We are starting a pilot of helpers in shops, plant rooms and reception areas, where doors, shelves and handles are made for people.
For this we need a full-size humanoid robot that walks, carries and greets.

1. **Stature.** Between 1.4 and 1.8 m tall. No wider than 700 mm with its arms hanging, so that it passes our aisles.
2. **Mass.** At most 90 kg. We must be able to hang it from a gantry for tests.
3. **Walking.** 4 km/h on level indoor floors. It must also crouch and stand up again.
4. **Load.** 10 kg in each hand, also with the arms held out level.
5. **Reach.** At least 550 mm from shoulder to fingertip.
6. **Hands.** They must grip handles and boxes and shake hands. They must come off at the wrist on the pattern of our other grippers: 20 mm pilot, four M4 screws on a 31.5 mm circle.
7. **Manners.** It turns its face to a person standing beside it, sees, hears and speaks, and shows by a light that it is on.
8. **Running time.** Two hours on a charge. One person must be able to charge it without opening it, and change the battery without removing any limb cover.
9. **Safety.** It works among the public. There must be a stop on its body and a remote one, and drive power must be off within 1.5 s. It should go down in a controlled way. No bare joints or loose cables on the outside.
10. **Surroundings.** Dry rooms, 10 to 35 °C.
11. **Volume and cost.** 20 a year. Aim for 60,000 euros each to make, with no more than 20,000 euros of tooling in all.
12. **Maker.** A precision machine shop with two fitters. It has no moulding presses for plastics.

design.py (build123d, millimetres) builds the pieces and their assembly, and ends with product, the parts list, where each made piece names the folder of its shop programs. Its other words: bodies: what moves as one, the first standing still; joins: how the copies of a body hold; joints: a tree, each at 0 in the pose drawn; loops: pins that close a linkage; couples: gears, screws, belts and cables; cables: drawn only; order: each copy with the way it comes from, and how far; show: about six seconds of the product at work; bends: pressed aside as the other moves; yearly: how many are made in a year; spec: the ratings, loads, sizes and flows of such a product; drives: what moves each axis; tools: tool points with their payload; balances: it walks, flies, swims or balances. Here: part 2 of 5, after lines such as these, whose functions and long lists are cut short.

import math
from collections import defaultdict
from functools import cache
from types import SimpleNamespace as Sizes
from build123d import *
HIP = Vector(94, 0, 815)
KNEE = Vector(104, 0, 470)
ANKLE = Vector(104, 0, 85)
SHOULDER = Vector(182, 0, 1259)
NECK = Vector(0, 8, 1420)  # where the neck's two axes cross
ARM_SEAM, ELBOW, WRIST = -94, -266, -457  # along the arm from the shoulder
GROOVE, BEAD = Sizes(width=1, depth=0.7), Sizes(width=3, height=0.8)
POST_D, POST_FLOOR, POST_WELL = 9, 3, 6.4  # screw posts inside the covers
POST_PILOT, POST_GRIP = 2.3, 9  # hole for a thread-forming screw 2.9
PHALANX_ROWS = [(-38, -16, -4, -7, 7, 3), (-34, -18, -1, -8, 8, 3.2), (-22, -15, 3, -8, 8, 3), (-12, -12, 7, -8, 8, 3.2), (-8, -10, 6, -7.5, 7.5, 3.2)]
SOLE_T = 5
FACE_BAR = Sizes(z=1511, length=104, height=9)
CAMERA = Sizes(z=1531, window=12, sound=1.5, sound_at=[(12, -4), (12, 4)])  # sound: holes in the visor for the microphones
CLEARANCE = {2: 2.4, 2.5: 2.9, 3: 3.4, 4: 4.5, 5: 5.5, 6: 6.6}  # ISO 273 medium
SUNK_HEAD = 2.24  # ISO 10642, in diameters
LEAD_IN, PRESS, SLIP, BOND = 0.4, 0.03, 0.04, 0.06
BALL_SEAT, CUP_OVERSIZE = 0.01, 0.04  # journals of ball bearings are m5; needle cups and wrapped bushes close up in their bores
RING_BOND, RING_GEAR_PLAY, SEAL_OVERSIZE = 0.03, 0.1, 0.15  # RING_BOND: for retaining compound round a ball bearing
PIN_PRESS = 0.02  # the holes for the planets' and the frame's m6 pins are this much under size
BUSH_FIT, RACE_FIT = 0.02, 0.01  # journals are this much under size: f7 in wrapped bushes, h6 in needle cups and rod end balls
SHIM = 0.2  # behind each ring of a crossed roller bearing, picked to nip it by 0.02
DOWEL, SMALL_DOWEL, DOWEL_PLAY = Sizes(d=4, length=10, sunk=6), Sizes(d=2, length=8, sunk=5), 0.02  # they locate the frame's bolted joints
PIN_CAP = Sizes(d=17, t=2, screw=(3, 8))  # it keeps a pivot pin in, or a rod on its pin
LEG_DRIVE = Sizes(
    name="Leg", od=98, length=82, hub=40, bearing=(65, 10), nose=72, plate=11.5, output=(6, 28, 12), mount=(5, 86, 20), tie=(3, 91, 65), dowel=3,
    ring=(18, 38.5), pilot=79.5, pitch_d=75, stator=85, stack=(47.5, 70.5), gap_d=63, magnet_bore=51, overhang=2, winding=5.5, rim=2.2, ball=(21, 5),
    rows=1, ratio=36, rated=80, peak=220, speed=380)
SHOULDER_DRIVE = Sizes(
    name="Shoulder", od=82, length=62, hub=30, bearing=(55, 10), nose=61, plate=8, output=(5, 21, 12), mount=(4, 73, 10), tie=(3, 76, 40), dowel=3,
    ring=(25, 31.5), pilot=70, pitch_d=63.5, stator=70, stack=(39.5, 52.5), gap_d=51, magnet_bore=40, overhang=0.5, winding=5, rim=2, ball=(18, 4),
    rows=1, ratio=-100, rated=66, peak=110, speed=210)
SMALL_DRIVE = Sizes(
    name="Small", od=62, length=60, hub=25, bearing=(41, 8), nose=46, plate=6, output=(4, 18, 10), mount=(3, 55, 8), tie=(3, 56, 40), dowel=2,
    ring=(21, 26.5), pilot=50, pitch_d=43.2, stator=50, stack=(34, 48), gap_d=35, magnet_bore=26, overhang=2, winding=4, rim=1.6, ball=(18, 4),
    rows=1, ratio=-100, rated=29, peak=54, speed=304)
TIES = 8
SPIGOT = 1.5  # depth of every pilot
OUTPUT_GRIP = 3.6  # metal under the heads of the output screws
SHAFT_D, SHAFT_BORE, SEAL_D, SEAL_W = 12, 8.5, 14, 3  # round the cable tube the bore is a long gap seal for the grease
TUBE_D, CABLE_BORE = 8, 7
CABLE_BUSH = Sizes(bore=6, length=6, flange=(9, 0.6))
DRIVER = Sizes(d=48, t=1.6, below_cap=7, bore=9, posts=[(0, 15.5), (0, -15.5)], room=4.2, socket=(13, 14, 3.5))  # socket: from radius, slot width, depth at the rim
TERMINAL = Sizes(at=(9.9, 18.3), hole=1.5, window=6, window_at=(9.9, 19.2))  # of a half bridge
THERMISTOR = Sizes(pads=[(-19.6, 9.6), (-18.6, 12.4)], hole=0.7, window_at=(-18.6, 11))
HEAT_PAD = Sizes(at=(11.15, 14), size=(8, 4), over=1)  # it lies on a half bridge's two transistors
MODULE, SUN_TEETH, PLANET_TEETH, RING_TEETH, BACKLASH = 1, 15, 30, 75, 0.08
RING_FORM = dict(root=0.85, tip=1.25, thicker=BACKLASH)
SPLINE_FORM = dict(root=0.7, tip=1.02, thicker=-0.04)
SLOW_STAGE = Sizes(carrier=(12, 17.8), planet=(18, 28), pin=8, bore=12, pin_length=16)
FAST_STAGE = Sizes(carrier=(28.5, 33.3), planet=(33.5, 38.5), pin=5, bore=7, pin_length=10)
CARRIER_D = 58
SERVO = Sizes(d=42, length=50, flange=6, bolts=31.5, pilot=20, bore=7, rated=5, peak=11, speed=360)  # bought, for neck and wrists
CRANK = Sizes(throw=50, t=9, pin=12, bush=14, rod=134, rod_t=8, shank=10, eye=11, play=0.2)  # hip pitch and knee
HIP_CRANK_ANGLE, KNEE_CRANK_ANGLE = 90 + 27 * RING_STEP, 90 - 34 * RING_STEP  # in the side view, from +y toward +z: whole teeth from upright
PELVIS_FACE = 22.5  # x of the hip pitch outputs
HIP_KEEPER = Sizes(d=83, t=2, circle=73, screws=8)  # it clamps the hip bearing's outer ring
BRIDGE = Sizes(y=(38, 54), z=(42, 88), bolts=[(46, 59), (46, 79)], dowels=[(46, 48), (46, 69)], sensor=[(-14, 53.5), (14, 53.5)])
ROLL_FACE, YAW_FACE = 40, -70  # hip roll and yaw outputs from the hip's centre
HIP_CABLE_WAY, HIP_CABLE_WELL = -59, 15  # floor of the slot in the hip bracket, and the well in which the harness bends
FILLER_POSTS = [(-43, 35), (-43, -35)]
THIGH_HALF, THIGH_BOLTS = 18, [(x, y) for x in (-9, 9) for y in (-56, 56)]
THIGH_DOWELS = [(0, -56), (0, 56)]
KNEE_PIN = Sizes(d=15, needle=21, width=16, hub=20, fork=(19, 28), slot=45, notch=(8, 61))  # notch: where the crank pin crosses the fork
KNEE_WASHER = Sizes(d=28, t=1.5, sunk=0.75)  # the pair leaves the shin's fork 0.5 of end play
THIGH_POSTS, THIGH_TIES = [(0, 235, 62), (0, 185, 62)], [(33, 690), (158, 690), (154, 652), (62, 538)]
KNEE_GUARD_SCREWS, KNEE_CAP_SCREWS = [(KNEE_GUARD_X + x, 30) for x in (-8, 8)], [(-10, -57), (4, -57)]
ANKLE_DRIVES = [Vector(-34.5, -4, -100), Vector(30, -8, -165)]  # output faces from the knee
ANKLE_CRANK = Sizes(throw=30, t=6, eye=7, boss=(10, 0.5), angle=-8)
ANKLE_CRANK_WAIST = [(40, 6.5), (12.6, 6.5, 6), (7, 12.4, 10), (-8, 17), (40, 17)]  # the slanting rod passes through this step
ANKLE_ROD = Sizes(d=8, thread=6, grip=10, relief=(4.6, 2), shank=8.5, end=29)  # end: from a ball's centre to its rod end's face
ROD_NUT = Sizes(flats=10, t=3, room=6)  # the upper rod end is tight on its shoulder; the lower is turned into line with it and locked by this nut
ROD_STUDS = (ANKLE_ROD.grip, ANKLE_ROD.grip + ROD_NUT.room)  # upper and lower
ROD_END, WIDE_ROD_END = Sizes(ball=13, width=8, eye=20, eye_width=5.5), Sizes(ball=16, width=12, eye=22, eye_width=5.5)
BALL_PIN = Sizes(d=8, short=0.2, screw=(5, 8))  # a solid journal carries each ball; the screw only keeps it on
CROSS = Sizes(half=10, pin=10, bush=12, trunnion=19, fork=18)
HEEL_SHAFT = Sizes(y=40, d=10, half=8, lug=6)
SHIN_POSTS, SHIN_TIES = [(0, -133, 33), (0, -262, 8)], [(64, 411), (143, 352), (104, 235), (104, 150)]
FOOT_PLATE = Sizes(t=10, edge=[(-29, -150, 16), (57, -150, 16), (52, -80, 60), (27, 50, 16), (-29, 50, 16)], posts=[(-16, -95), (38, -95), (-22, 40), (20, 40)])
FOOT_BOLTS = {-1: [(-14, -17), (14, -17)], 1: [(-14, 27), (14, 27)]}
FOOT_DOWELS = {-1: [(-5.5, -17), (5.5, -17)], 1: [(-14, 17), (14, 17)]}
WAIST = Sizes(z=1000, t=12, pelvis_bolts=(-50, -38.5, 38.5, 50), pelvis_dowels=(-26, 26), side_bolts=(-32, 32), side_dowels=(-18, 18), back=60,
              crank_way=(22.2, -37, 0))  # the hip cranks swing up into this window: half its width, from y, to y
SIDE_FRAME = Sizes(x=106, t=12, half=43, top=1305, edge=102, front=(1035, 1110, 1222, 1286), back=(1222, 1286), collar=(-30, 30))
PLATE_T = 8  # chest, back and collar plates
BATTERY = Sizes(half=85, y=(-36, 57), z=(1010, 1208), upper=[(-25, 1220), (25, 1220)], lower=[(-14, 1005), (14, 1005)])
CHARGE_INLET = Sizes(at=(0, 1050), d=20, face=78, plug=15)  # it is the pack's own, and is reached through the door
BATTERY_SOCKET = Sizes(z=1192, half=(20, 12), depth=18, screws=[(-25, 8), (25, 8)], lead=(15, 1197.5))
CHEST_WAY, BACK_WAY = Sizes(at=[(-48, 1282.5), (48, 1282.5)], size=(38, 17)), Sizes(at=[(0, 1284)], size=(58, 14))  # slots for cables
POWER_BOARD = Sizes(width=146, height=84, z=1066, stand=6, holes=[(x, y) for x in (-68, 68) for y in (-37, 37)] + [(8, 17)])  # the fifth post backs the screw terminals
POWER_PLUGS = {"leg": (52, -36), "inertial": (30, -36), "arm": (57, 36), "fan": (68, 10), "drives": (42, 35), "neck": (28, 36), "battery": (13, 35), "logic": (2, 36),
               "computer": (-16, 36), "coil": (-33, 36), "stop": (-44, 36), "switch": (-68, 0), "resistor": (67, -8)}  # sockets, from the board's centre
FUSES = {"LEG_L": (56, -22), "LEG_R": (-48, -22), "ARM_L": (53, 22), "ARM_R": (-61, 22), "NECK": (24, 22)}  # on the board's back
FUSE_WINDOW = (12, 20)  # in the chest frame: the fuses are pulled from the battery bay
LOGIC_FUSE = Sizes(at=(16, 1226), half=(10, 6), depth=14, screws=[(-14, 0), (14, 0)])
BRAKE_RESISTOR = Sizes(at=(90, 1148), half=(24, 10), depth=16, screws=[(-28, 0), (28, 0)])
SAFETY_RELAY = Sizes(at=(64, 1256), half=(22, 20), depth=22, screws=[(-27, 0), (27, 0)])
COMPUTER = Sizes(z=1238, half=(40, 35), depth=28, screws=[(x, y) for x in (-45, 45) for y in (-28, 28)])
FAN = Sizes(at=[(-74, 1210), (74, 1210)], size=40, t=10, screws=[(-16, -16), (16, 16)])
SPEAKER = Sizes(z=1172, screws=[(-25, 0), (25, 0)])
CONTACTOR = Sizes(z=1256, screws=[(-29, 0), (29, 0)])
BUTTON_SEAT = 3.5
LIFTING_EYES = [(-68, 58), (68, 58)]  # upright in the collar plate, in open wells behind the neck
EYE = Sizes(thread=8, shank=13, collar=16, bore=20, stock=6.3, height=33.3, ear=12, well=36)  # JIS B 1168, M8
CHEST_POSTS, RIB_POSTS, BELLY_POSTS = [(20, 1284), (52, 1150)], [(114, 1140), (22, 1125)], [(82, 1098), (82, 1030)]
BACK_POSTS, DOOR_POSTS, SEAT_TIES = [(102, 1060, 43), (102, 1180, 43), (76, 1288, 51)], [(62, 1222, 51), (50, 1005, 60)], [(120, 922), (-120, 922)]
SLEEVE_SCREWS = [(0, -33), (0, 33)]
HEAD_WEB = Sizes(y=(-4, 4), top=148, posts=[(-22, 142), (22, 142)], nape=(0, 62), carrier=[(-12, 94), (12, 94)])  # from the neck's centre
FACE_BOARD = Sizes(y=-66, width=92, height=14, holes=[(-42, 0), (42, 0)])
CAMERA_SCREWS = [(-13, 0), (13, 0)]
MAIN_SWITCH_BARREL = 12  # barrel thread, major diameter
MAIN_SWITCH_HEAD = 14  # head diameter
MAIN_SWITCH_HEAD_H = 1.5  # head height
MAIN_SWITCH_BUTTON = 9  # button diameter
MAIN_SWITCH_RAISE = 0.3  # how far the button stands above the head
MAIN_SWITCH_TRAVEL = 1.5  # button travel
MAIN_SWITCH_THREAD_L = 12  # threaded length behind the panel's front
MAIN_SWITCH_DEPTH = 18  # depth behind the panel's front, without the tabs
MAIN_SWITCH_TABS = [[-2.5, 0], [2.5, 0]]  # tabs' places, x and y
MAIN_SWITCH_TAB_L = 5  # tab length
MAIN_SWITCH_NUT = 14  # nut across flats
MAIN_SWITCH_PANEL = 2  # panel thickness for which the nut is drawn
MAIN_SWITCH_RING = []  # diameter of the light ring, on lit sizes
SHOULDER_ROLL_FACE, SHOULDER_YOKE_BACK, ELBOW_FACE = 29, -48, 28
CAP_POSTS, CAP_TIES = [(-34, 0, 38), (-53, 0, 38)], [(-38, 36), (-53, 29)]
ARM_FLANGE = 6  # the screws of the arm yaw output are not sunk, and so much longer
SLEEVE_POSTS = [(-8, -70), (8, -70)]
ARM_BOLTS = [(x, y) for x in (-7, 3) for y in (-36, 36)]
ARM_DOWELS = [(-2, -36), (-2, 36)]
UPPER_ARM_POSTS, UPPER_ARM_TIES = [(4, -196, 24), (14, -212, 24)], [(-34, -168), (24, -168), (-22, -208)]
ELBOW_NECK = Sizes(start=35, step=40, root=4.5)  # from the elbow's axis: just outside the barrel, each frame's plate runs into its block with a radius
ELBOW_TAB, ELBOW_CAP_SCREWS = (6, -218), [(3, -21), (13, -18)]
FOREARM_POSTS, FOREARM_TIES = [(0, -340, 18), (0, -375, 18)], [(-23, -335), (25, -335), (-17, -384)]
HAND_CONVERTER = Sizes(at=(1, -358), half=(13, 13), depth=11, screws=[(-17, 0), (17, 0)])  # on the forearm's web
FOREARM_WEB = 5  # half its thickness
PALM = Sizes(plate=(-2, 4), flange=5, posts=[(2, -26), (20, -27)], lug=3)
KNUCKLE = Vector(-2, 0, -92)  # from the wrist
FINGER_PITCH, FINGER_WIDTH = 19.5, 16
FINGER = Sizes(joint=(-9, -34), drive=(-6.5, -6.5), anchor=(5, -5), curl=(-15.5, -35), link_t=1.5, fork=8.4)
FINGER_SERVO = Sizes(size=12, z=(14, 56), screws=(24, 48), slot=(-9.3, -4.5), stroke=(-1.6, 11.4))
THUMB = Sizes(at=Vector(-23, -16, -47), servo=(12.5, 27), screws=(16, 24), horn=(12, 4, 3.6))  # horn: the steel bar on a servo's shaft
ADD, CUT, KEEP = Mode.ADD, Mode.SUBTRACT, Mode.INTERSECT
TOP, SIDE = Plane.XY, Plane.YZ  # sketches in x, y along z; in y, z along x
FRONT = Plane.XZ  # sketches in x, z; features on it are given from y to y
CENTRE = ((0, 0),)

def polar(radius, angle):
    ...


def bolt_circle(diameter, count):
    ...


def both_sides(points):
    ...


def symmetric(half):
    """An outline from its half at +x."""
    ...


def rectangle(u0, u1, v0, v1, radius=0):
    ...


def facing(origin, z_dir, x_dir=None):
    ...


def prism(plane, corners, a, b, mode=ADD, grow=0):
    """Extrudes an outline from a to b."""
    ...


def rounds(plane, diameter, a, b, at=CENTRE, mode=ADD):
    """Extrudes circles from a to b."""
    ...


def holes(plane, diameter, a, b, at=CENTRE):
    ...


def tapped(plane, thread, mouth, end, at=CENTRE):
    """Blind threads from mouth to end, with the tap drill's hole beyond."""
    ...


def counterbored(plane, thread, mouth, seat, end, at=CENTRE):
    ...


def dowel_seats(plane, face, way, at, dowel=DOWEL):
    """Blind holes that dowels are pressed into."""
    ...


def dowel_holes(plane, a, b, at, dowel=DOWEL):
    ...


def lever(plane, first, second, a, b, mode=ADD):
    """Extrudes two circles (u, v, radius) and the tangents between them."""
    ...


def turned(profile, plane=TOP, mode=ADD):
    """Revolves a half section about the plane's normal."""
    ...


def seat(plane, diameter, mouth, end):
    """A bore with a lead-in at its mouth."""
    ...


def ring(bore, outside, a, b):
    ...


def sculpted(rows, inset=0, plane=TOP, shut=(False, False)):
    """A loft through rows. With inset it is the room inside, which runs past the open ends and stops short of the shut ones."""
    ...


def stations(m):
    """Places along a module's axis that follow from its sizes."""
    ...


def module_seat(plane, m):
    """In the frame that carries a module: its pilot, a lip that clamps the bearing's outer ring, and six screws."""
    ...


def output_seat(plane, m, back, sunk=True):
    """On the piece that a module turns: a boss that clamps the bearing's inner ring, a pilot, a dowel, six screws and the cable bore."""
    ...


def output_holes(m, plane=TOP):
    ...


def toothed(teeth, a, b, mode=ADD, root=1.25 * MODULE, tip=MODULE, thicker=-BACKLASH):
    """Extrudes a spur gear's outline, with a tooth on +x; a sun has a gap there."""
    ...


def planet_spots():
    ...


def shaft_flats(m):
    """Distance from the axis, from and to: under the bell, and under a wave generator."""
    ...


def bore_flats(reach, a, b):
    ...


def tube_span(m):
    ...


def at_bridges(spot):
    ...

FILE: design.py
def make_heat_pad():
    """As it sits, squeezed from 4."""
    with BuildPart() as pad:
        Box(*HEAT_PAD.size, DRIVER.room - HEAT_PAD.over, align=(Align.CENTER, Align.CENTER, Align.MIN))
    return pad.part


def make_driver_board():
    with BuildPart() as board:
        rounds(TOP, DRIVER.d, 0, DRIVER.t)
        holes(TOP, DRIVER.bore, 0, DRIVER.t)
        holes(TOP, 2.2, 0, DRIVER.t, DRIVER.posts)
        holes(TOP, TERMINAL.hole, 0, DRIVER.t, at_bridges(TERMINAL.at))
        holes(TOP, THERMISTOR.hole, 0, DRIVER.t, THERMISTOR.pads)
    return board.part


def gear_ring_profile(m, bore):
    z, spigot = stations(m), m.pilot - (RING_GEAR_PLAY if m is LEG_DRIVE else SLIP)
    return [(bore, m.ring[0]), (spigot, m.ring[0]), (spigot, z.nose), (m.od, z.nose), (m.od, z.housing), (spigot, z.housing), (spigot, m.ring[1]), (bore, m.ring[1])]


def make_circular_spline(m):
    with BuildPart() as spline:
        turned(gear_ring_profile(m, m.pitch_d + 0.1))
        holes(TOP, CLEARANCE[3], *m.ring, bolt_circle(m.tie[1], TIES))
    return spline.part


def make_flexspline(m):
    z, cup = stations(m), m.pitch_d - 0.3
    with BuildPart() as spline:
        turned([(CABLE_BORE, 0), (m.hub, 0), (m.hub, z.shoulder), (m.hub + 5, z.shoulder), (m.hub + 5, z.race + 2.5), (cup, z.race + 2.5), (cup, m.ring[1]), (cup - 1.2, m.ring[1]),
                (cup - 1.2, z.race + 3.1), (m.hub + 5, z.race + 3.1), (m.hub + 5, z.race + 4), (TUBE_D + BOND, z.race + 4), (TUBE_D + BOND, tube_span(m)[0]), (CABLE_BORE, tube_span(m)[0])])
        output_holes(m)
    return spline.part


def make_wave_generator(m):
    with BuildPart() as cam:
        rounds(TOP, m.pitch_d - 1.7, *m.ring)
        holes(TOP, SEAL_D - PRESS, *m.ring)
        bore_flats(shaft_flats(m)[1][0], *m.ring)
    return cam.part


def make_ring_gear():
    m = LEG_DRIVE
    with BuildPart() as gear:
        turned(gear_ring_profile(m, m.pitch_d - 2 * MODULE))
        toothed(RING_TEETH, *m.ring, CUT, **RING_FORM)
        tapped(TOP, m.mount[0], stations(m).nose, stations(m).nose + 8, bolt_circle(m.mount[1], 6))
        holes(TOP, CLEARANCE[3], *m.ring, bolt_circle(m.tie[1], TIES))
    return gear.part


def output_carrier_profile():
    m, (front, back) = LEG_DRIVE, SLOW_STAGE.carrier
    race, stop = stations(m).shoulder, tube_span(m)[0]
    return [(CABLE_BORE, 0), (m.hub, 0, LEAD_IN), (m.hub, race), (m.hub + 6, race), (m.hub + 6, front), (CARRIER_D, front), (CARRIER_D, back),
            (TUBE_D + 0.1, back), (TUBE_D + 0.1, stop), (CABLE_BORE, stop)]


def make_output_carrier():
    with BuildPart() as carrier:
        turned(output_carrier_profile())
        holes(TOP, SLOW_STAGE.pin - PIN_PRESS, stations(LEG_DRIVE).race, SLOW_STAGE.carrier[1], planet_spots())
        output_holes(LEG_DRIVE)
    return carrier.part


def make_fast_carrier():
    with BuildPart() as carrier:
        rounds(TOP, CARRIER_D - 4, *FAST_STAGE.carrier)
        toothed(SUN_TEETH, *FAST_STAGE.carrier, CUT, **SPLINE_FORM)  # the second sun's teeth are its spline
        holes(TOP, FAST_STAGE.pin - PIN_PRESS, *FAST_STAGE.carrier, planet_spots())
    return carrier.part


def make_slow_sun():
    with BuildPart() as sun:
        toothed(SUN_TEETH, SLOW_STAGE.planet[0], FAST_STAGE.carrier[1])
        holes(TOP, SHAFT_BORE, SLOW_STAGE.planet[0], FAST_STAGE.carrier[1])
    return sun.part


def planet_profile(stage):
    (a, b), tips = stage.planet, MODULE * (PLANET_TEETH + 2)
    return [(stage.bore, a), (tips, a), (tips, b), (stage.bore, b, LEAD_IN)]


def make_planet(stage):
    with BuildPart() as planet:
        toothed(PLANET_TEETH, *stage.planet)
        seat(TOP, stage.bore, *stage.planet[::-1])
    return planet.part


def make_planet_bearing(stage):
    return ring(stage.pin + SLIP, stage.bore + CUP_OVERSIZE, *stage.planet)


# ================================================================ hips and legs
def crank_plane(origin, way, angle):
    return facing(origin, (way, 0, 0), (0, *polar(1, angle)))


def make_pelvis_plate():
    m, top = LEG_DRIVE, WAIST.z - HIP.Z
    with BuildPart() as plate:
        prism(SIDE, symmetric([(36, -44, 34), (56, 45, 40), (56, top)]), 0, m.plate)
        module_seat(facing((0, 0, CRANK.rod), (1, 0, 0)), m)
        holes(SIDE, m.bearing[0] - 5, 0, m.plate)
        seat(SIDE, m.bearing[0], m.plate, SPIGOT - SHIM)
        tapped(SIDE, 3, m.plate, m.plate - 7, bolt_circle(HIP_KEEPER.circle, HIP_KEEPER.screws))
        holes(SIDE, CLEARANCE[6], 0, m.plate, both_sides(BRIDGE.bolts))
        tapped(TOP, 6, top, top - 13, [(m.plate / 2, y) for y in WAIST.pelvis_bolts])
        dowel_holes(SIDE, 0, m.plate, both_sides(BRIDGE.dowels))
        dowel_seats(TOP, top, -1, [(m.plate / 2, y) for y in WAIST.pelvis_dowels])
    return plate.part


def make_hip_keeper():
    k = HIP_KEEPER
    with BuildPart() as keeper:
        rounds(TOP, k.d, 0, k.t)
        holes(TOP, LEG_DRIVE.bearing[0] - 5, 0, k.t)
        with Locations(*[(x, y, k.t) for x, y in bolt_circle(k.circle, k.screws)]):
            CounterSinkHole(CLEARANCE[3] / 2, SUNK_HEAD * 3 / 2, counter_sink_angle=90)
    return keeper.part


def make_pelvis_bridge():
    with BuildPart() as bridge:
        prism(SIDE, rectangle(*BRIDGE.y, *BRIDGE.z), -PELVIS_FACE, PELVIS_FACE)
        for side in (1, -1):
            tapped(SIDE, 6, side * PELVIS_FACE, side * (PELVIS_FACE - 11), BRIDGE.bolts)
            dowel_seats(SIDE, side * PELVIS_FACE, -side, BRIDGE.dowels)
        tapped(FRONT, 3, BRIDGE.y[1], BRIDGE.y[1] - 7, BRIDGE.sensor)
    return bridge.part


def cap_thread(end, at=CENTRE, screw=PIN_CAP.screw):
    """The thread in a pin's lower end."""
    tapped(TOP, screw[0], end, end + screw[1] + 1, at)


def make_crank(journal=CRANK.pin - BUSH_FIT):
    """Arm and pin are one piece."""
    face, pin = -1 - CRANK.t, (CRANK.throw, 0)
    end = face - CRANK.rod_t - 2 * CRANK.play
    with BuildPart() as crank:
        lever(TOP, (0, 0, LEG_DRIVE.hub / 2 + 3), (*pin, CRANK.eye), face, -1)
        turned([(0, end), (journal, end, LEAD_IN), (journal, face), (0, face)], Plane((*pin, 0)))
        output_seat(TOP, LEG_DRIVE, -face)
        cap_thread(end, [pin])
    return crank.part


def headed_pin_profile(diameter, fit, pressed, length, head):
    """Only the length under the head is a press fit; the journal runs ahead of it."""
    journal, tight = diameter - fit, diameter + PRESS
    return [(0, -length), (journal, -length, LEAD_IN), (journal, -pressed), (tight, -pressed), (tight, 0), (head, 0), (head, 1.4), (0, 1.4)]


CRANK_PIN = headed_pin_profile(CRANK.pin, BUSH_FIT, 2 * KNEE_PIN.fork[1], 2 * KNEE_PIN.fork[1] + CRANK.rod_t + 2 * CRANK.play, 17)  # through both cheeks of the shin
KNEE_AXLE = headed_pin_profile(KNEE_PIN.d, RACE_FIT, KNEE_PIN.fork[1] - KNEE_PIN.fork[0], 2 * KNEE_PIN.fork[1], 20)
ANKLE_AXLE = headed_pin_profile(CROSS.pin, BUSH_FIT, CROSS.fork - CROSS.half - 0.5, 2 * CROSS.fork, 13)


def make_headed_pin(profile):
    with BuildPart() as pin:
        turned(profile)
        cap_thread(profile[0][1])
    return pin.part


def make_pin_cap():
    thread = PIN_CAP.screw[0]
    with BuildPart() as cap:
        rounds(TOP, PIN_CAP.d, 0, PIN_CAP.t)
        with Locations((0, 0, PIN_CAP.t)):
            CounterSinkHole(CLEARANCE[thread] / 2, SUNK_HEAD * thread / 2, counter_sink_angle=90)
    return cap.part


def make_turned(profile):
    with BuildPart() as part:
        turned(profile)
    return part.part


def make_link_rod():
    with BuildPart() as rod:
        eye, end, half = CRANK.eye, CRANK.rod, CRANK.shank / 2  # the shank passes the knee pin's cap
        edge = [(eye, -eye, 10), (eye, 7, 10), (half, 16, 12), (half, end - 16, 12), (eye, end - 7, 10), (eye, end + eye, 10)]
        prism(TOP, [(v, u, r) for u, v, r in symmetric(edge)], 0, CRANK.rod_t)
        for x in (0, end):
            seat(Plane((x, 0, 0)), CRANK.bush, CRANK.rod_t, 0)
    return rod.part


def make_rod_bush():
    return ring(CRANK.pin + BUSH_FIT, CRANK.bush + CUP_OVERSIZE, 0, CRANK.rod_t)


@cache
def make_hip_yoke():
    m, face = LEG_DRIVE, PELVIS_FACE - HIP.X
    back, spindle = face + m.plate + 2.5, crank_plane((face, 0, 0), 1, HIP_CRANK_ANGLE)
    with BuildPart() as yoke:
        prism(FRONT, rectangle(back, -42, -28, 28), -26, ROLL_FACE - m.plate)
        holes(FRONT, m.od + 1, -26, ROLL_FACE - m.plate)
        edge = [(back, 31, 4), (-47, 39, 4), (-41, 40, 3), (-34, 37.5, 6.5), (-20.5, 49.5, 36), (49.5, 49.5, 49)]
        prism(FRONT, [*edge, *((x, -z, r) for x, z, r in edge[::-1])], ROLL_FACE - m.plate, ROLL_FACE)
        module_seat(facing((0, ROLL_FACE, 0), (0, -1, 0), (0, 0, 1)), m)
        turned([(0, 0), (m.hub, 0, LEAD_IN), (m.hub, m.plate + SHIM), (m.hub + 6, m.plate + SHIM), (m.hub + 6, back - face), (0, back - face)], spindle)
        output_holes(m, spindle)
        holes(FRONT, CLEARANCE[3], ROLL_FACE - m.plate, ROLL_FACE, FILLER_POSTS)
    return yoke.part


def make_hip_bracket():
    m, foot, back = LEG_DRIVE, -52, ROLL_FACE + 13
    with BuildPart() as bracket:
        prism(FRONT, symmetric([(23.5, YAW_FACE + 1), (23.5, 23.5, 23)]), ROLL_FACE + 1, back)
        prism(TOP, symmetric([(23.5, -23.5, 23), (23.5, back)]), YAW_FACE + 1, foot)
        output_seat(facing((0, ROLL_FACE, 0), (0, -1, 0), (0, 0, 1)), m, back - ROLL_FACE)
        output_seat(facing((0, 0, YAW_FACE), (0, 0, -1), (0, 1, 0)), m, foot - YAW_FACE)
        prism(TOP, rectangle(-5, 5, -30, 5, 4.5), HIP_CABLE_WAY, foot, CUT)
        holes(TOP, HIP_CABLE_WELL, YAW_FACE + CABLE_BUSH.length, foot)
    return bracket.part


def make_thigh_head():
    m, shift = LEG_DRIVE, KNEE.X - HIP.X
    with BuildPart() as head:
        edge = [(-49, 28, 40), (shift - THIGH_HALF, 63, 6), (shift + THIGH_HALF, 63, 6), (49, 18, 40)]
        prism(TOP, [*edge, *((x, -y, r) for x, y, r in edge[::-1])], -m.plate, 0)
        module_seat(facing((0, 0, 0), (0, 0, -1), (0, 1, 0)), m)
        counterbored(TOP, 6, 0, -6.5, -m.plate, [(x + shift, y) for x, y in THIGH_BOLTS])
        dowel_holes(TOP, -m.plate, 0, raised(THIGH_DOWELS, shift, 0))
    return head.part


def make_thigh_frame():
    m, hub = LEG_DRIVE, KNEE_PIN.hub
    top, floor = HIP.Z + YAW_FACE - m.plate - KNEE.Z, THIGH_HALF - KNEE_WASHER.sunk
    with BuildPart() as frame:
        prism(SIDE, symmetric([(hub, -hub, 19.5), (hub, 50, 20), (62, 134, 60), (62, top)]), -THIGH_HALF, THIGH_HALF)
        prism(SIDE, rectangle(-49.5, 49.5, 185, top + 20, 7), -THIGH_HALF, THIGH_HALF, CUT)  # the yaw module hangs in here
        prism(SIDE, symmetric([(9, 40, 7), (20, 74, 7)]), -THIGH_HALF, THIGH_HALF, CUT)
        holes(SIDE, m.od + 1, -THIGH_HALF, THIGH_HALF - m.plate, [(0, CRANK.rod)])
        module_seat(facing((THIGH_HALF, 0, CRANK.rod), (-1, 0, 0)), m)
        for side in (1, -1):
            holes(SIDE, KNEE_WASHER.d + 0.2, side * THIGH_HALF, side * floor)
            seat(SIDE, KNEE_PIN.needle, side * floor, 0)  # one bore keeps both cups in line; a collared mandrel presses them flush
        tapped(TOP, 6, top, top - 13, THIGH_BOLTS)
        dowel_seats(TOP, top, -1, THIGH_DOWELS)
        for way in (1, -1):  # front and back are alike, so that it serves both legs
            tapped(FRONT, 3, way * 62, way * 54, THIGH_POSTS)
            tapped(FRONT, 3, way * hub, way * (hub - 8), KNEE_GUARD_SCREWS)
    return frame.part


def make_knee_needles():
    return ring(KNEE_PIN.d - RACE_FIT + SLIP, KNEE_PIN.needle + CUP_OVERSIZE, 0, KNEE_PIN.width)


def make_knee_washer():
    """Its chamfer leads the shin's fork on."""
    w, bore = KNEE_WASHER, KNEE_PIN.d + 0.3
    return make_turned([(bore, 0), (w.d, 0), (w.d, w.t, 0.7), (bore, w.t)])


@cache
def make_shin_frame():
    m, hub, (inner, outer), ankle = SMALL_DRIVE, KNEE_PIN.hub, KNEE_PIN.fork, ANKLE.Z - KNEE.Z
    pin, side = polar(CRANK.throw, KNEE_CRANK_ANGLE), CROSS.fork
    with BuildPart() as frame:
        prism(SIDE, [(-hub, 17, 18), (17, 17, 18), (17, -30, 6.5), (27, -39, 8), (27, -53, 10), (23.5, -60), (-hub, -60)], -outer, outer)  # the knee's fork and lever
        prism(SIDE, [(-hub, -50), (17, -50), (25, -57), (21.5, -64, 8), (33, -92, 30), (33, -186, 30), (8, -214, 20), (8, ankle + 36), (-18, ankle + 36), (-18, -210, 20),
                     (-44, -186, 30), (-44, -80, 30), (-hub, -64, 6.5)], -side, side)
        prism(FRONT, rectangle(-inner, inner, -KNEE_PIN.slot, 40, 6.5), -hub, 30, CUT)
        prism(FRONT, rectangle(-inner, inner, -KNEE_PIN.notch[1], 0, 6.5), KNEE_PIN.notch[0], 30, CUT)
        for way in (1, -1):  # slim, so that the rods pass
            prism(SIDE, rectangle(-40, 40, ankle + 36, -222), way * 10, way * side, CUT)
        prism(SIDE, [(-18, ankle + 42), (8, ankle + 42), (8, ankle + 20, 20), (10, ankle - 10, 9), (-10, ankle - 10, 9), (-11, ankle + 22, 12), (-18, ankle + 36)], -CROSS.fork, CROSS.fork)
        prism(FRONT, rectangle(-CROSS.half - 0.1, CROSS.half + 0.1, ankle - 30, ankle + 25, 5.5), -20, 20, CUT)
        for face in ANKLE_DRIVES:
            rounds(SIDE, m.od + 6, 0, face.X, [(face.Y, face.Z)])
        for face in ANKLE_DRIVES:
            way = -math.copysign(1, face.X)
            holes(SIDE, m.od + 1, face.X + way * m.plate, way * 40, [(face.Y, face.Z)])
            module_seat(facing(face, (way, 0, 0), (0, 1, 0)), m)
        seat(SIDE, KNEE_PIN.d, -outer, outer)
        seat(facing((0, *pin), (1, 0, 0)), CRANK.pin, -outer, outer)
        seat(facing((0, 0, ankle), (1, 0, 0)), CROSS.pin, CROSS.fork, -CROSS.fork)
        holes(FRONT, CLEARANCE[3], -hub - 2, 17, KNEE_CAP_SCREWS)
        holes(FRONT, 6.5, 8 - hub, 17, KNEE_CAP_SCREWS)
        holes(FRONT, POST_D + 1, -20, 20, [(x - KNEE.X, z - KNEE.Z) for x, z in SHIN_TIES[2:]])
        for post in SHIN_POSTS:
            tapped(FRONT, 3, post[2], post[2] - 8, [post])
    return frame.part


def make_ankle_crank(journal=BALL_PIN.d - RACE_FIT):
    face, pin, (boss, rise) = -1 - ANKLE_CRANK.t, (ANKLE_CRANK.throw, 0), ANKLE_CRANK.boss
    end = face - rise - ROD_END.width + BALL_PIN.short
    with BuildPart() as crank:
        lever(TOP, (0, 0, SMALL_DRIVE.hub / 2 + 3), (*pin, ANKLE_CRANK.eye), face, -1)
        for side in (1, -1):
            prism(TOP, [(x, side * y, *radius) for x, y, *radius in ANKLE_CRANK_WAIST], face, -OUTPUT_GRIP, CUT)
        turned([(0, end), (journal, end, 0.3), (journal, face - rise), (boss, face - rise), (boss, face), (0, face)], Plane((*pin, 0)))
        output_seat(TOP, SMALL_DRIVE, -face)
        cap_thread(end, [pin], BALL_PIN.screw)
    return crank.part


def ankle_rod_ends(face):
    """The centres of a rod's two balls."""
    way = math.copysign(1, face.X)
    upper = KNEE + face + Vector(way * (1 + ANKLE_CRANK.t + ANKLE_CRANK.boss[1] + ROD_END.width / 2), *polar(ANKLE_CRANK.throw, ANKLE_CRANK.angle))
    return upper, ANKLE + Vector(way * (HEEL_SHAFT.half + WIDE_ROD_END.width / 2), HEEL_SHAFT.y, 0)


def ankle_rod_length(face):
    upper, lower = ankle_rod_ends(face)
    return round((upper - lower).length - 2 * ANKLE_ROD.end - ROD_NUT.room, 2)


def ankle_rod_profile(face):
    (neck, width), thread = ANKLE_ROD.relief, ANKLE_ROD.thread
    upper, lower = ([(0, -stud), (thread, -stud, 0.5), (thread, -width), (neck, -width), (neck, 0), (ANKLE_ROD.d, 0)] for stud in ROD_STUDS)
    return [*upper, *((d, ankle_rod_length(face) - z, *chamfer) for d, z, *chamfer in lower[::-1])]


def make_rod_end(kind):
    with BuildPart() as body:
        rounds(FRONT, kind.eye, -kind.eye_width / 2, kind.eye_width / 2)
        turned([(0, 8.5), (kind.eye_width - 0.1, 8.5), (kind.eye_width - 0.1, 12), (ANKLE_ROD.shank, 16.5), (ANKLE_ROD.shank, ANKLE_ROD.end), (0, ANKLE_ROD.end)])
        holes(TOP, ANKLE_ROD.thread, ANKLE_ROD.end - ANKLE_ROD.grip - 1, ANKLE_ROD.end)
        Sphere(kind.ball / 2 + 0.04, rotation=(90, 0, 0), mode=CUT)
    return body.part


def make_rod_end_ball(kind):
    with BuildPart() as ball:
        Sphere(kind.ball / 2)
        rounds(TOP, 2 * kind.ball, -kind.width / 2, kind.width / 2, mode=KEEP)
        holes(TOP, BALL_PIN.d, -kind.width, kind.width)
    return ball.part


def cross_profile():
    end, half_length, journal = CROSS.trunnion, CROSS.half + 1, CROSS.pin - BUSH_FIT
    return [(0, -end), (journal, -end, LEAD_IN), (journal, -half_length), (22, -half_length), (22, half_length), (journal, half_length), (journal, end, LEAD_IN), (0, end)]


def make_ankle_cross():
    with BuildPart() as cross:
        turned(cross_profile())
        prism(TOP, rectangle(-CROSS.half, CROSS.half, -20, 20), -20, 20, KEEP)
        holes(SIDE, CROSS.bush, -CROSS.half, CROSS.half)
    return cross.part


def make_ankle_bush(length):
    return ring(CROSS.pin + BUSH_FIT, CROSS.bush + CUP_OVERSIZE, 0, length)


def make_ankle_block(way):
    """The foot's front (-1) or rear (1) bearing block; the rear one carries the heel shaft."""
    base, near = SOLE_T + FOOT_PLATE.t - ANKLE.Z, CROSS.half + 1.1
    with BuildPart() as block:
        prism(FRONT, symmetric([(20, base), (20, base + 16, 8), (8, -22, 30), (8, 8, 7.5)]), way * near, 34 if way > 0 else -23)
        if way > 0:
            lug, end = HEEL_SHAFT.lug, HEEL_SHAFT.y + 9
            prism(SIDE, [(24, 8), (end, 8, 8), (end, -10, 8), (34, -38, 10), (34, -46), (24, -46)], -lug, lug)
            for side in (1, -1):  # room for the rod ends to tilt
                prism(SIDE, rectangle(22, end, -15, 20, 5.5), side * lug, side * 10, CUT)
            seat(facing((0, HEEL_SHAFT.y, 0), (1, 0, 0)), HEEL_SHAFT.d, lug, -lug)
        seat(facing((0, 0, 0), (0, way, 0)), CROSS.bush, near, near + 8.4)
        tapped(TOP, 5, base, base + 10, FOOT_BOLTS[way])
        dowel_seats(TOP, base, 1, FOOT_DOWELS[way])
    return block.part


def heel_shaft_profile():
    journal, middle = BALL_PIN.d - RACE_FIT, HEEL_SHAFT.half
    end = middle + WIDE_ROD_END.width - BALL_PIN.short
    side = [(HEEL_SHAFT.d + PRESS, middle, 0.3), (journal, middle), (journal, end, 0.3), (0, end)]
    return [*((d, -z, *chamfer) for d, z, *chamfer in side[::-1]), *side]


def make_heel_shaft():
    (thread, length), end = BALL_PIN.screw, heel_shaft_profile()[-1][1]
    with BuildPart() as shaft:
        turned(heel_shaft_profile())
        for way in (1, -1):
            tapped(TOP, thread, way * end, way * (end - length - 1))
    return shaft.part


@cache
def make_foot_plate():
    with BuildPart() as plate:
        prism(TOP, FOOT_PLATE.edge, 0, FOOT_PLATE.t)
        counterbored(TOP, 5, 0, 5.5, FOOT_PLATE.t, FOOT_BOLTS[1] + FOOT_BOLTS[-1])
        counterbored(TOP, 3, 0, 2.6, FOOT_PLATE.t, FOOT_PLATE.posts)
        dowel_holes(TOP, 0, FOOT_PLATE.t, FOOT_DOWELS[1] + FOOT_DOWELS[-1])
    return plate.part


# ================================================================ torso and neck
def servo_holes(plane, a, b):
    """The servo's flange as ISO 9409-1-31.5-4, with M4."""
    holes(plane, CLEARANCE[4], a, b, bolt_circle(SERVO.bolts, 4))
    holes(plane, SERVO.bore, a, b)


def servo_seat(plane, thickness):
    """A plate under the plane gets a spigot for the servo's pilot above it."""
    turned([(0, 0), (SERVO.pilot - SLIP, 0), (SERVO.pilot - SLIP, SPIGOT, 0.3), (0, SPIGOT)], plane)
    servo_holes(plane, -thickness, SPIGOT)


def waist_bolts(down=WAIST.pelvis_bolts, up=WAIST.side_bolts):
    return both_sides([(PELVIS_FACE + LEG_DRIVE.plate / 2, y) for y in down]), both_sides([(SIDE_FRAME.x - SIDE_FRAME.t / 2, y) for y in up])


def make_waist_plate():
    floor, (down, up) = BATTERY.z[0] - WAIST.z, waist_bolts()
    with BuildPart() as plate:
        prism(TOP, symmetric([(80, -58, 10), (SIDE_FRAME.x, -44, 1), (SIDE_FRAME.x, 43), (82, WAIST.back, 10)]), 0, WAIST.t)
        prism(TOP, rectangle(-BATTERY.half - 0.3, BATTERY.half + 0.3, -70, 70), floor, WAIST.t, CUT)  # the battery's track
        counterbored(TOP, 6, floor, 3.5, 0, down)
        holes(TOP, CLEARANCE[6], 0, WAIST.t, up)
        for spots in waist_bolts(WAIST.pelvis_dowels, WAIST.side_dowels):
            dowel_holes(TOP, 0, WAIST.t, spots)
        prism(TOP, rectangle(-WAIST.crank_way[0], *WAIST.crank_way, 5.5), 0, floor, CUT)
        tapped(FRONT, 3, WAIST.back, WAIST.back - 8, [(x, z - WAIST.z) for x, z, y in both_sides(DOOR_POSTS[1:])])
        tapped(FRONT, 4, WAIST.back, WAIST.back - 9, raised(BATTERY.lower, 0, -WAIST.z))
    return plate.part


def make_side_frame():
    f, m = SIDE_FRAME, SHOULDER_DRIVE
    foot, top, edge = WAIST.z + WAIST.t - SHOULDER.Z, f.top - SHOULDER.Z, f.edge - f.x
    with BuildPart() as frame:
        prism(SIDE, rectangle(-f.half, f.half, foot, top), -m.plate, 0)
        prism(SIDE, rectangle(-f.half, f.half, foot, -45), -f.t, 0)
        for low in (foot + 28, foot + 116):
            prism(SIDE, rectangle(-22, 22, low, low + 68, 14), -f.t, 0, CUT)
        module_seat(facing((0, 0, 0), (-1, 0, 0), (0, 1, 0)), m)
        tapped(TOP, 6, foot, foot + 11, [(-f.t / 2, y) for y in WAIST.side_bolts])
        dowel_seats(TOP, foot, 1, [(-f.t / 2, y) for y in WAIST.side_dowels])
        tapped(TOP, 4, top, top - 9, [(edge, y) for y in f.collar])
        for way in (1, -1):
            tapped(FRONT, 4, way * f.half, way * (f.half - 9), [(edge, z - SHOULDER.Z) for z in sorted({*f.front, *f.back})])
            tapped(FRONT, 3, way * f.half, way * (f.half - 8), [(edge, z - SHOULDER.Z) for x, z, y in BACK_POSTS[:2]])
    return frame.part


def raised(spots, x, z):
    return [(x + u, z + v) for u, v in spots]


def frame_bolts(heights):
    return both_sides([(SIDE_FRAME.edge, z) for z in heights])


def fan_screws():
    return [spot for at in FAN.at for spot in raised(FAN.screws, *at)]


def cable_way(way):
    with BuildSketch() as slots, Locations(*way.at):
        SlotOverall(*way.size)
    extrude(slots.sketch, PLATE_T, mode=CUT)


def make_chest_frame():
    """It braces the side frames, and is the tray of the boards. Its y is the height."""
    x, low = SIDE_FRAME.x, WAIST.z + WAIST.t + 1
    with BuildPart() as plate:
        prism(TOP, symmetric([(x, low, 10), (x, 1118, 8), (121, 1130, 6), (121, 1150, 6), (x, 1162, 8), (x, 1298, 3)]), 0, PLATE_T)
        cable_way(CHEST_WAY)
        with BuildSketch(), Locations(*raised(FUSES.values(), 0, POWER_BOARD.z)):
            RectangleRounded(*FUSE_WINDOW, 4)
        extrude(amount=PLATE_T, mode=CUT)
        holes(TOP, CABLE_BORE, 0, PLATE_T, [BATTERY_SOCKET.lead])
        holes(TOP, 3, 0, PLATE_T, raised(BATTERY_SOCKET.screws, 0, BATTERY_SOCKET.z))
        holes(TOP, FAN.size - 2, 0, PLATE_T, FAN.at)
        holes(TOP, CLEARANCE[4], 0, PLATE_T, frame_bolts(SIDE_FRAME.front))
        holes(TOP, CLEARANCE[3], 0, PLATE_T, both_sides(CHEST_POSTS + RIB_POSTS + BELLY_POSTS))
        holes(TOP, 3, 0, PLATE_T, fan_screws() + raised(POWER_BOARD.holes, 0, POWER_BOARD.z) + raised(COMPUTER.screws, 0, COMPUTER.z) + raised(SPEAKER.screws, 0, SPEAKER.z))
        holes(TOP, 3, 0, PLATE_T, raised(LOGIC_FUSE.screws, *LOGIC_FUSE.at) + raised([spot[::-1] for spot in BRAKE_RESISTOR.screws], *BRAKE_RESISTOR.at))
    return plate.part

def make_back_frame():
    with BuildPart() as plate:
        prism(TOP, rectangle(-SIDE_FRAME.x, SIDE_FRAME.x, 1210, 1298, 3), 0, PLATE_T)
        cable_way(BACK_WAY)  # the driver reaches the chest plate's screws through it too
        holes(TOP, CLEARANCE[4], 0, PLATE_T, frame_bolts(SIDE_FRAME.back))
        holes(TOP, 3, 0, PLATE_T, both_sides([BACK_POSTS[2], DOOR_POSTS[0]]) + raised(SAFETY_RELAY.screws, *SAFETY_RELAY.at))
        holes(TOP, 4, 0, PLATE_T, BATTERY.upper + raised(CONTACTOR.screws, 0, CONTACTOR.z))
    return plate.part


def make_collar_plate():
    edge, (x, y), ear = SIDE_FRAME.x, LIFTING_EYES[1], EYE.ear
    with BuildPart() as plate:
        prism(TOP, symmetric([(edge, -40, 3), (edge, 42, 3), (x + ear / 2, y + ear, ear), (x - ear, y + ear, ear), (x - 3 * ear, 50, ear)]), -PLATE_T, 0)
        holes(TOP, EYE.thread, -PLATE_T, 0, LIFTING_EYES)
        servo_seat(Plane((0, NECK.Y, 0)), PLATE_T)
        holes(TOP, CLEARANCE[4], -PLATE_T, 0, frame_bolts(SIDE_FRAME.collar))
        holes(TOP, 3, -PLATE_T, 0, raised(SLEEVE_SCREWS, 0, NECK.Y))
    return plate.part


def make_servo_case():
    top = SERVO.length - SERVO.flange
    with BuildPart() as case:
        turned([(SERVO.pilot, 0), (SERVO.d, 0, 0.5), (SERVO.d, top, 0.5), (24.1, top), (24.1, top - 10), (SERVO.bore, top - 10), (SERVO.bore, 2), (SERVO.pilot, 2)])
        holes(TOP, 4, 0, 7, bolt_circle(SERVO.bolts, 4))
    return case.part


def make_servo_output():
    top, low = SERVO.length, SERVO.length - SERVO.flange + 0.1
    with BuildPart() as output:
        turned([(SERVO.bore, low - 10), (24, low - 10), (24, low), (SERVO.d - 3, low), (SERVO.d - 3, top), (SERVO.pilot, top), (SERVO.pilot, top - 2), (SERVO.bore, top - 2)])
        holes(TOP, 4, low, top, bolt_circle(SERVO.bolts, 4))
    return output.part


def make_neck_bracket():
    foot, side = SIDE_FRAME.top + PLATE_T + SERVO.length - NECK.Z, -SERVO.length / 2
    with BuildPart() as bracket:
        prism(TOP, [(side - 5, -20), (20, -20, 19), (20, 20, 19), (side - 5, 20)], foot, foot + 5)
        prism(SIDE, symmetric([(20, foot), (20, 20, 19)]), side - 5, side)
        servo_seat(facing((0, 0, foot), (0, 0, -1)), 5)
        servo_seat(facing((side, 0, 0), (1, 0, 0)), 5)
    return bracket.part


def make_head_bracket():
    side = SERVO.length / 2
    with BuildPart() as bracket:
        prism(SIDE, symmetric([(20, -20, 19), (20, 14, 10), (8, 28, 8), (8, 70)]), side, side + 5)
        prism(FRONT, [(side + 5, 52), (side + 5, HEAD_WEB.top, 5), (-side - 5, HEAD_WEB.top, 5), (-side - 5, 80, 20), (-10, 52, 8)], *HEAD_WEB.y)
        prism(FRONT, rectangle(-18, 18, 104, 132, 8), *HEAD_WEB.y, CUT)
        servo_seat(facing((side, 0, 0), (-1, 0, 0)), 5)
        holes(FRONT, CLEARANCE[3], *HEAD_WEB.y, HEAD_WEB.posts + HEAD_WEB.carrier)
        holes(FRONT, 3, *HEAD_WEB.y, [HEAD_WEB.nape])
    return bracket.part


def make_sensor_carrier():
    """It holds the face light board and the camera behind the visor."""
    y, back, posts = FACE_BOARD.y, NECK.Y + HEAD_WEB.y[0], raised(HEAD_WEB.carrier, 0, NECK.Z)
    spots = raised(FACE_BOARD.holes, 0, FACE_BAR.z) + raised(CAMERA_SCREWS, 0, CAMERA.z)
    with BuildPart() as carrier:
        prism(FRONT, symmetric([(47, FACE_BAR.z - 7, 3), (47, FACE_BAR.z + 7, 3), (19, CAMERA.z + 9, 4)]), y + 5, y + 8)
        rounds(FRONT, 7, y, y + 11, spots)
        rounds(FRONT, POST_D + 1, y + 8, back, posts)
        holes(FRONT, POST_PILOT, y, y + 11, spots)
        holes(FRONT, POST_PILOT, back - POST_GRIP, back, posts)
        holes(FRONT, 8, y, y + 11, [(0, FACE_BAR.z), (0, CAMERA.z)])
    return carrier.part


def make_board(width, height, spots):
    with BuildPart() as board:
        prism(TOP, rectangle(-width / 2, width / 2, -height / 2, height / 2), 0, DRIVER.t)
        holes(TOP, 3.2, 0, DRIVER.t, spots)
    return board.part


def make_power_board():
    with BuildPart() as board:
        add(make_board(POWER_BOARD.width, POWER_BOARD.height, POWER_BOARD.holes))
        holes(TOP, CLEARANCE[4], 0, DRIVER.t, [POWER_PLUGS["drives"], POWER_PLUGS["battery"]])  # under the two screw terminals
    return board.part


def make_board_spacer():
    return ring(3.2, 6, 0, POWER_BOARD.stand)


def eared_box(half_width, half_height, depth, spots, thread=3):
    """The case of a bought unit, on a base plate 2 thick with its screw holes."""
    reach = max(x for x, y in spots) + thread + 1
    prism(TOP, rectangle(-reach, reach, -half_height, half_height, 2), 0, 2)
    prism(TOP, rectangle(-half_width, half_width, -half_height, half_height, 2), 2, depth)
    holes(TOP, CLEARANCE[thread], 0, 2, spots)


def make_boxed_unit(unit):
    with BuildPart() as box:
        eared_box(*unit.half, unit.depth, unit.screws)
    return box.part


def make_computer():
    with BuildPart() as unit:
        eared_box(*COMPUTER.half, COMPUTER.depth, COMPUTER.screws)
        with Locations((0, 0, COMPUTER.depth)), GridLocations(0, 6, 1, 11):
            Box(100, 3.5, 20, mode=CUT)  # fins of its heat sink
    return unit.part


def make_speaker():
    with BuildPart() as unit:
        eared_box(20, 20, 18, SPEAKER.screws)
        turned([(0, 15), (12, 14), (36, 18), (0, 18)], mode=CUT)
    return unit.part


def make_contactor():
    with BuildPart() as unit:
        eared_box(22, 20, 42, CONTACTOR.screws, 4)
        rounds(TOP, 9, 42, 47, [(-12, 0), (12, 0)])
    return unit.part


def make_inertial_unit():
    with BuildPart() as unit:
        eared_box(10, 12, 12, [(x, 0) for x, z in BRIDGE.sensor])
    return unit.part


def make_camera():
    with BuildPart() as unit:
        eared_box(9, 9, 10, CAMERA_SCREWS)
        turned([(0, 10), (11, 10), (11, 21), (8, 21), (7, 20), (0, 20.5)])
    return unit.part


def make_fan():
    with BuildPart() as fan:
        prism(TOP, rectangle(-FAN.size / 2, FAN.size / 2, -FAN.size / 2, FAN.size / 2, 3), 0, FAN.t)
        holes(TOP, FAN.size - 2, 0, FAN.t)
        holes(TOP, CLEARANCE[3], 0, FAN.t, both_sides(FAN.screws))
        rounds(TOP, 18, 0, FAN.t - 1)
        prism(TOP, rectangle(-19.5, 19.5, -1, 1), 0, 1.5)
        with Locations((0, 0, 5.5)), PolarLocations(13, 7):
            Box(10, 8, 0.8, rotation=(40, 0, 0))
    return fan.part


def make_battery():
    b, plate, socket = BATTERY, SIDE_FRAME.half + PLATE_T, BATTERY_SOCKET
    with BuildPart() as pack:
        prism(FRONT, rectangle(-b.half, b.half, *b.z, 2), *b.y)
        prism(FRONT, rectangle(-34, 34, b.z[1] - 6, b.upper[0][1] + 7, 4), plate, plate + 3)  # locking tabs
        prism(SIDE, [(b.y[1], b.z[0] + 8), (b.y[1], b.z[0]), (WAIST.back, b.z[0]), (WAIST.back, WAIST.z - 1), (WAIST.back + 3, WAIST.z - 1), (WAIST.back + 3, b.z[0] + 8, 2)], -22, 22)
        holes(FRONT, CLEARANCE[4], plate, WAIST.back + 3, b.upper + b.lower)
        prism(FRONT, rectangle(-socket.half[0], socket.half[0], socket.z - socket.half[1], socket.z + socket.half[1]), b.y[0], socket.depth - SIDE_FRAME.half, CUT, 0.5)  # its plug
        prism(FRONT, rectangle(-45, 45, b.z[1] - 50, b.z[1] - 25, 10), b.y[1] - 14, b.y[1], CUT)  # grip
        rounds(FRONT, CHARGE_INLET.d, b.y[1], CHARGE_INLET.face, [CHARGE_INLET.at])
        holes(FRONT, CHARGE_INLET.plug, CHARGE_INLET.face - 12, CHARGE_INLET.face, [CHARGE_INLET.at])
    return pack.part


def make_battery_socket():
    with BuildPart() as unit:  # both poles and the pack's signal contacts lie in this one block
        eared_box(*BATTERY_SOCKET.half, BATTERY_SOCKET.depth, BATTERY_SOCKET.screws)
    return unit.part


def make_main_switch_body():
    with BuildPart() as body:
        with Locations((0, 0, MAIN_SWITCH_HEAD_H / 2)):
            Cylinder(MAIN_SWITCH_HEAD / 2, MAIN_SWITCH_HEAD_H)
        chamfer(body.edges().sort_by(Axis.Z)[-1], 0.8)
        with Locations((0, 0, -MAIN_SWITCH_THREAD_L / 2)):
            Cylinder(MAIN_SWITCH_BARREL / 2, MAIN_SWITCH_THREAD_L)
        with Locations((0, 0, -MAIN_SWITCH_DEPTH / 2)):
            Cylinder(MAIN_SWITCH_BARREL / 2 - 1, MAIN_SWITCH_DEPTH)  # plastic switch block
        with Locations(*[(x, y, -MAIN_SWITCH_DEPTH - MAIN_SWITCH_TAB_L / 2) for x, y in MAIN_SWITCH_TABS]):
            Box(0.5, 2.2 if MAIN_SWITCH_BARREL < 14 else 2.8, MAIN_SWITCH_TAB_L)
        with Locations(*[Location((x, y, -MAIN_SWITCH_DEPTH - MAIN_SWITCH_TAB_L + 2), (0, 90, 0)) for x, y in MAIN_SWITCH_TABS]):
            Cylinder(0.6, 1, mode=Mode.SUBTRACT)
        for ring in MAIN_SWITCH_RING:  # light ring round the button
            with Locations((0, 0, MAIN_SWITCH_HEAD_H)):
                Cylinder(ring / 2, 0.5, mode=Mode.SUBTRACT)
        with Locations((0, 0, MAIN_SWITCH_HEAD_H - 2.6 - MAIN_SWITCH_TRAVEL)):
            Cylinder(MAIN_SWITCH_BUTTON / 2 + 0.1, 9, align=(Align.CENTER, Align.CENTER, Align.MIN), mode=Mode.SUBTRACT)
    return body.part


def make_main_switch_button():
    with BuildPart() as button:
        with Locations((0, 0, MAIN_SWITCH_HEAD_H - 2.5)):
            Cylinder(MAIN_SWITCH_BUTTON / 2, 2.5 + MAIN_SWITCH_RAISE, align=(Align.CENTER, Align.CENTER, Align.MIN))
        fillet(button.edges().sort_by(Axis.Z)[-1], 0.25)
    return button.part


def make_main_switch_nut():
    with BuildPart() as nut:
        with BuildSketch(Plane.XY.offset(-MAIN_SWITCH_PANEL)):
            RegularPolygon(MAIN_SWITCH_NUT / 2, 6, major_radius=False)
            Circle(MAIN_SWITCH_BARREL / 2 + 0.04, mode=Mode.SUBTRACT)
        extrude(amount=-3)
    return nut.part


def make_stop_button():
    with BuildPart() as button:
        turned([(0, -30), (16, -30), (16, 0), (20, 0), (20, 5), (13, 5), (13, 9), (30, 11), (30, 19, 3), (0, 19)])
    return button.part


def make_stop_button_nut():
    return ring(16, 20, -BUTTON_SEAT - 4, -BUTTON_SEAT)


def make_lifting_eye():
    e, radius = EYE, (EYE.bore + EYE.stock) / 2
    with BuildPart() as eye:
        turned([(0, -e.shank), (e.thread, -e.shank), (e.thread, 0), (e.collar, 0), (e.collar - 3, 6), (0, 6)])
        with Locations((0, 0, e.height - radius - e.stock / 2)):
            Torus(radius, e.stock / 2, rotation=(90, 0, 0))
    return eye.part


# ================================================================ arms
def make_shoulder_yoke():
    m, face, back = SHOULDER_DRIVE, SIDE_FRAME.x - SHOULDER.X, SHOULDER_ROLL_FACE + 9
    with BuildPart() as yoke:  # its z is the robot's y
        prism(SIDE, symmetric([(18.5, -18.5, 18), (18.5, back)]), face + 1, SHOULDER_YOKE_BACK)
        prism(TOP, [(face + 1, -18.5), (18.5, -18.5, 18), (18.5, 18.5, 18), (face + 1, 18.5)], SHOULDER_ROLL_FACE + 1, back)
        output_seat(facing((face, 0, 0), (-1, 0, 0)), m, SHOULDER_YOKE_BACK - face)
        output_seat(facing((0, 0, SHOULDER_ROLL_FACE), (0, 0, -1)), m, 9)
        holes(TOP, 3, SHOULDER_ROLL_FACE + 1, back, CAP_POSTS[:1])
        tapped(TOP, 3, back, back - 8, CAP_POSTS[1:])
    return yoke.part


def make_shoulder_bracket():
    m, foot = SHOULDER_DRIVE, ARM_SEAM + OUTPUT_GRIP + ARM_FLANGE
    span = (SHOULDER_ROLL_FACE - m.plate, SHOULDER_ROLL_FACE)
    with BuildPart() as bracket:
        prism(FRONT, symmetric([(18, ARM_SEAM + 1), (18, -41, 10), (42, -17, 40), (42, 42, 41.5)]), *span)
        prism(TOP, symmetric([(18, -18, 17), (18, span[1])]), ARM_SEAM + 1, foot)
        module_seat(facing((0, span[1], 0), (0, -1, 0), (0, 0, 1)), m)
        output_seat(facing((0, 0, ARM_SEAM), (0, 0, -1), (0, 1, 0)), SMALL_DRIVE, foot - ARM_SEAM, sunk=False)
        holes(FRONT, CLEARANCE[3], *span, SLEEVE_POSTS)
    return bracket.part


def make_arm_head():
    m = SMALL_DRIVE
    with BuildPart() as head:
        edge = [(-32, 14, 25), (-12, 40.5, 4), (8, 40.5, 4), (32, 14, 25)]
        prism(TOP, [*edge, *((x, -y, r) for x, y, r in edge[::-1])], -m.plate, 0)
        module_seat(facing((0, 0, 0), (0, 0, -1), (0, 1, 0)), m)
        counterbored(TOP, 3, 0, -3.5, -m.plate, ARM_BOLTS)
        dowel_holes(TOP, -m.plate, 0, ARM_DOWELS, SMALL_DOWEL)
    return head.part


def elbow_block(inner, plate, outer, end):
    """It leads from an elbow plate, which lies from x = plate to outer, across to the arm's middle."""
    start, step = (ELBOW + math.copysign(reach, end - ELBOW) for reach in (ELBOW_NECK.start, ELBOW_NECK.step))
    prism(FRONT, [(inner, end), (inner, step), (plate, step, ELBOW_NECK.root), (plate, start), (outer, start), (outer, end)], -2, 24)


@cache
def make_upper_arm_frame():
    m, top = SMALL_DRIVE, ARM_SEAM - SMALL_DRIVE.plate
    with BuildPart() as frame:
        prism(SIDE, [(-39.5, top), (39.5, top), (39.5, -172, 12), (24, -186, 6), (24, -204), (-2, -204), (-2, -201, 4.5), (-12, -196, 10), (-39.5, -169, 12)], -11, 7)
        prism(SIDE, symmetric([(6, -180, 10), (32, -166, 6), (32, top + 20)]), -11, 7, CUT)  # the yaw module hangs in here
        elbow_block(-2, ELBOW_FACE - m.plate, ELBOW_FACE, -186)
        prism(SIDE, [(-2, -200), (24, -200), (24, ELBOW + 22, 8), (32, ELBOW + 12, 20), (32, ELBOW - 32, 31.5), (-32, ELBOW - 32, 31.5), (-32, ELBOW + 14, 30), (-14, ELBOW + 32, 16), (-2, ELBOW + 32, 4.5)],
              ELBOW_FACE - m.plate, ELBOW_FACE)
        module_seat(facing((ELBOW_FACE, 0, ELBOW), (-1, 0, 0)), m)
        tapped(TOP, 3, top, top - 9, ARM_BOLTS)
        dowel_seats(TOP, top, -1, ARM_DOWELS, SMALL_DOWEL)
        tapped(FRONT, 3, 24, 16, UPPER_ARM_POSTS)
        tapped(FRONT, 3, -2, 6, [ELBOW_TAB])
    return frame.part


@cache
def make_forearm_frame():
    flange, outer, neck = WRIST + SERVO.length, ELBOW_FACE + 7, ELBOW - ELBOW_NECK.start
    with BuildPart() as frame:
        prism(SIDE, [(-16, ELBOW + 16, 15.5), (16, ELBOW + 16, 15.5), (24, neck), (-2, neck), (-2, ELBOW - 26, 8), (-16, ELBOW - 8, 12)], ELBOW_FACE + 1, outer)
        elbow_block(-FOREARM_WEB, ELBOW_FACE + 1, outer, ELBOW - 52)
        prism(SIDE, [(-2, ELBOW - 50), (24, ELBOW - 50), (24, ELBOW - 52), (18, ELBOW - 52, 5.5), (18, flange + 5), (-16, flange + 5), (-16, ELBOW - 80, 20), (-2, ELBOW - 55, 6)], -FOREARM_WEB, FOREARM_WEB)
        prism(TOP, rectangle(-18, 18, -16, 18, 8), flange, flange + 5)
        output_seat(facing((ELBOW_FACE, 0, ELBOW), (-1, 0, 0)), SMALL_DRIVE, 7)
        turned([(0, 0), (SERVO.pilot - SLIP, 0), (SERVO.pilot - SLIP, SPIGOT, 0.3), (0, SPIGOT)], facing((0, 0, flange), (0, 0, -1)))
        prism(SIDE, rectangle(-7, 7, flange + 10, flange + 27, 6.5), -FOREARM_WEB, FOREARM_WEB, CUT)
        holes(SIDE, 3, -FOREARM_WEB, FOREARM_WEB, raised([spot[::-1] for spot in HAND_CONVERTER.screws], *HAND_CONVERTER.at))
        holes(TOP, SERVO.bore, flange - SPIGOT, flange + 16)
        holes(TOP, CLEARANCE[4], flange, flange + 5, bolt_circle(SERVO.bolts, 4))
        holes(SIDE, 2, ELBOW_FACE + 1, outer, raised(ELBOW_CAP_SCREWS, 0, ELBOW))
        tapped(FRONT, 3, 18, 10, FOREARM_POSTS)
    return frame.part


# ================================================================ hands
def finger_rows():
    return [FINGER_PITCH * (k - 1.5) for k in range(4)]


def palm_screws():
    return [(y, KNUCKLE.Z + z) for y in finger_rows() for z in FINGER_SERVO.screws] + [(THUMB.at.Y, THUMB.at.Z + z) for z in THUMB.screws]


@cache
def make_palm_frame():
    edge, knuckle = 2 * FINGER_PITCH + PALM.lug / 2, (KNUCKLE.X, KNUCKLE.Z)
    with BuildPart() as palm:
        prism(TOP, rectangle(-17, 17, -17, 17, 10), -PALM.flange, 0)
        prism(SIDE, symmetric([(edge, KNUCKLE.Z), (edge, -44, 20), (17, -12, 10), (17, -PALM.flange)]), *PALM.plate)
        prism(FRONT, [(KNUCKLE.X + x, KNUCKLE.Z + z, r) for x, z, r in ((-8, -8.5, 5), (9, -8.5, 5), (9, 8, 0), (-8, 8, 0))], -edge, edge)
        for y in finger_rows():
            reach = (FINGER_PITCH - PALM.lug) / 2
            prism(SIDE, rectangle(y - reach, y + reach, KNUCKLE.Z - 20, KNUCKLE.Z + 13, 3.2), -20, 20, CUT)
        servo_seat(TOP, PALM.flange)
        prism(SIDE, rectangle(-6, 6, -20, -7, 4.5), *PALM.plate, CUT)
        holes(TOP, SERVO.bore, -12, 0)
        holes(FRONT, 4, -edge, edge, [knuckle])
        for way in (1, -1):
            holes(FRONT, 2, way * PALM.lug, way * edge, raised([FINGER.anchor], *knuckle))
        counterbored(SIDE, 2, PALM.plate[1], PALM.plate[1] - 0.5, PALM.plate[0], palm_screws())
        holes(SIDE, CLEARANCE[3], *PALM.plate, PALM.posts)
    return palm.part


def make_finger_servo():
    half_size, x = FINGER_SERVO.size / 2, -FINGER_SERVO.size / 2
    with BuildPart() as case:
        prism(TOP, rectangle(x - half_size, x + half_size, -half_size, half_size, 3), *FINGER_SERVO.z)
        prism(TOP, rectangle(x - 1.55, x + 1.55, -2.05, 2.05), FINGER_SERVO.z[0], FINGER_SERVO.z[0] + 12.5 + FINGER_SERVO.stroke[1], CUT)
        holes(SIDE, 2, -3, 0, [(0, z) for z in FINGER_SERVO.screws])
    return case.part


def make_finger_servo_rod():
    x, z, (inner, outer) = -FINGER_SERVO.size / 2, FINGER.drive[1], FINGER_SERVO.slot
    with BuildPart() as rod:
        prism(TOP, rectangle(x - 1.5, x + 1.5, -2, 2), z, FINGER_SERVO.z[0] + 12)
        lever(FRONT, (inner, z, 2.3), (outer, z, 2.3), -2, 2)
        lever(FRONT, (inner, z, 1.03), (outer, z, 1.03), -2, 2, CUT)
    return rod.part


def make_finger_phalanx():
    half_width, fork = FINGER_WIDTH / 2, FINGER.fork / 2
    with BuildPart() as phalanx:
        add(sculpted(PHALANX_ROWS))
        prism(FRONT, [(3.6, 3.6, 3.4), (3.6, -2, 3), (0, -5, 2), (0, -11), (-10, -11), (-10, -2, 2.5), (-3, 3.6, 3)], -half_width - 0.1, half_width + 0.1)
        prism(FRONT, [(10, 8), (10, -9), (-2, -9), (-5, -11), (-14, -11), (-14, 8)], -2.3, 2.3, CUT)
        prism(FRONT, [(7, -8), (-6, -8), (-17, -30), (-6, -30)], -1.2, 1.2, CUT)  # tunnel for the link
        prism(FRONT, [(4, -28.5), (-8, -27), (-22, -19), (-22, -45), (4, -45)], -fork, fork, CUT)
        prism(FRONT, [(-13, -36), (-13.5, -30), (-22, -20), (-22, -45), (-8, -45), (-10, -38)], -10, 10, CUT)  # room for the tip to curl
        holes(FRONT, 4.2, -10, 10)
        holes(FRONT, 2 + BOND, -10, 10, [FINGER.drive, FINGER.joint])
    return phalanx.part


def knuckle_line(rows, at, way):
    """A shallow groove round a digit."""
    with BuildPart() as band:
        rounds(Plane(origin=at, z_dir=way), 34, -GROOVE.width / 2, GROOVE.width / 2)
        add(sculpted(rows, GROOVE.depth, shut=(True, False)), mode=CUT)
    return band.part
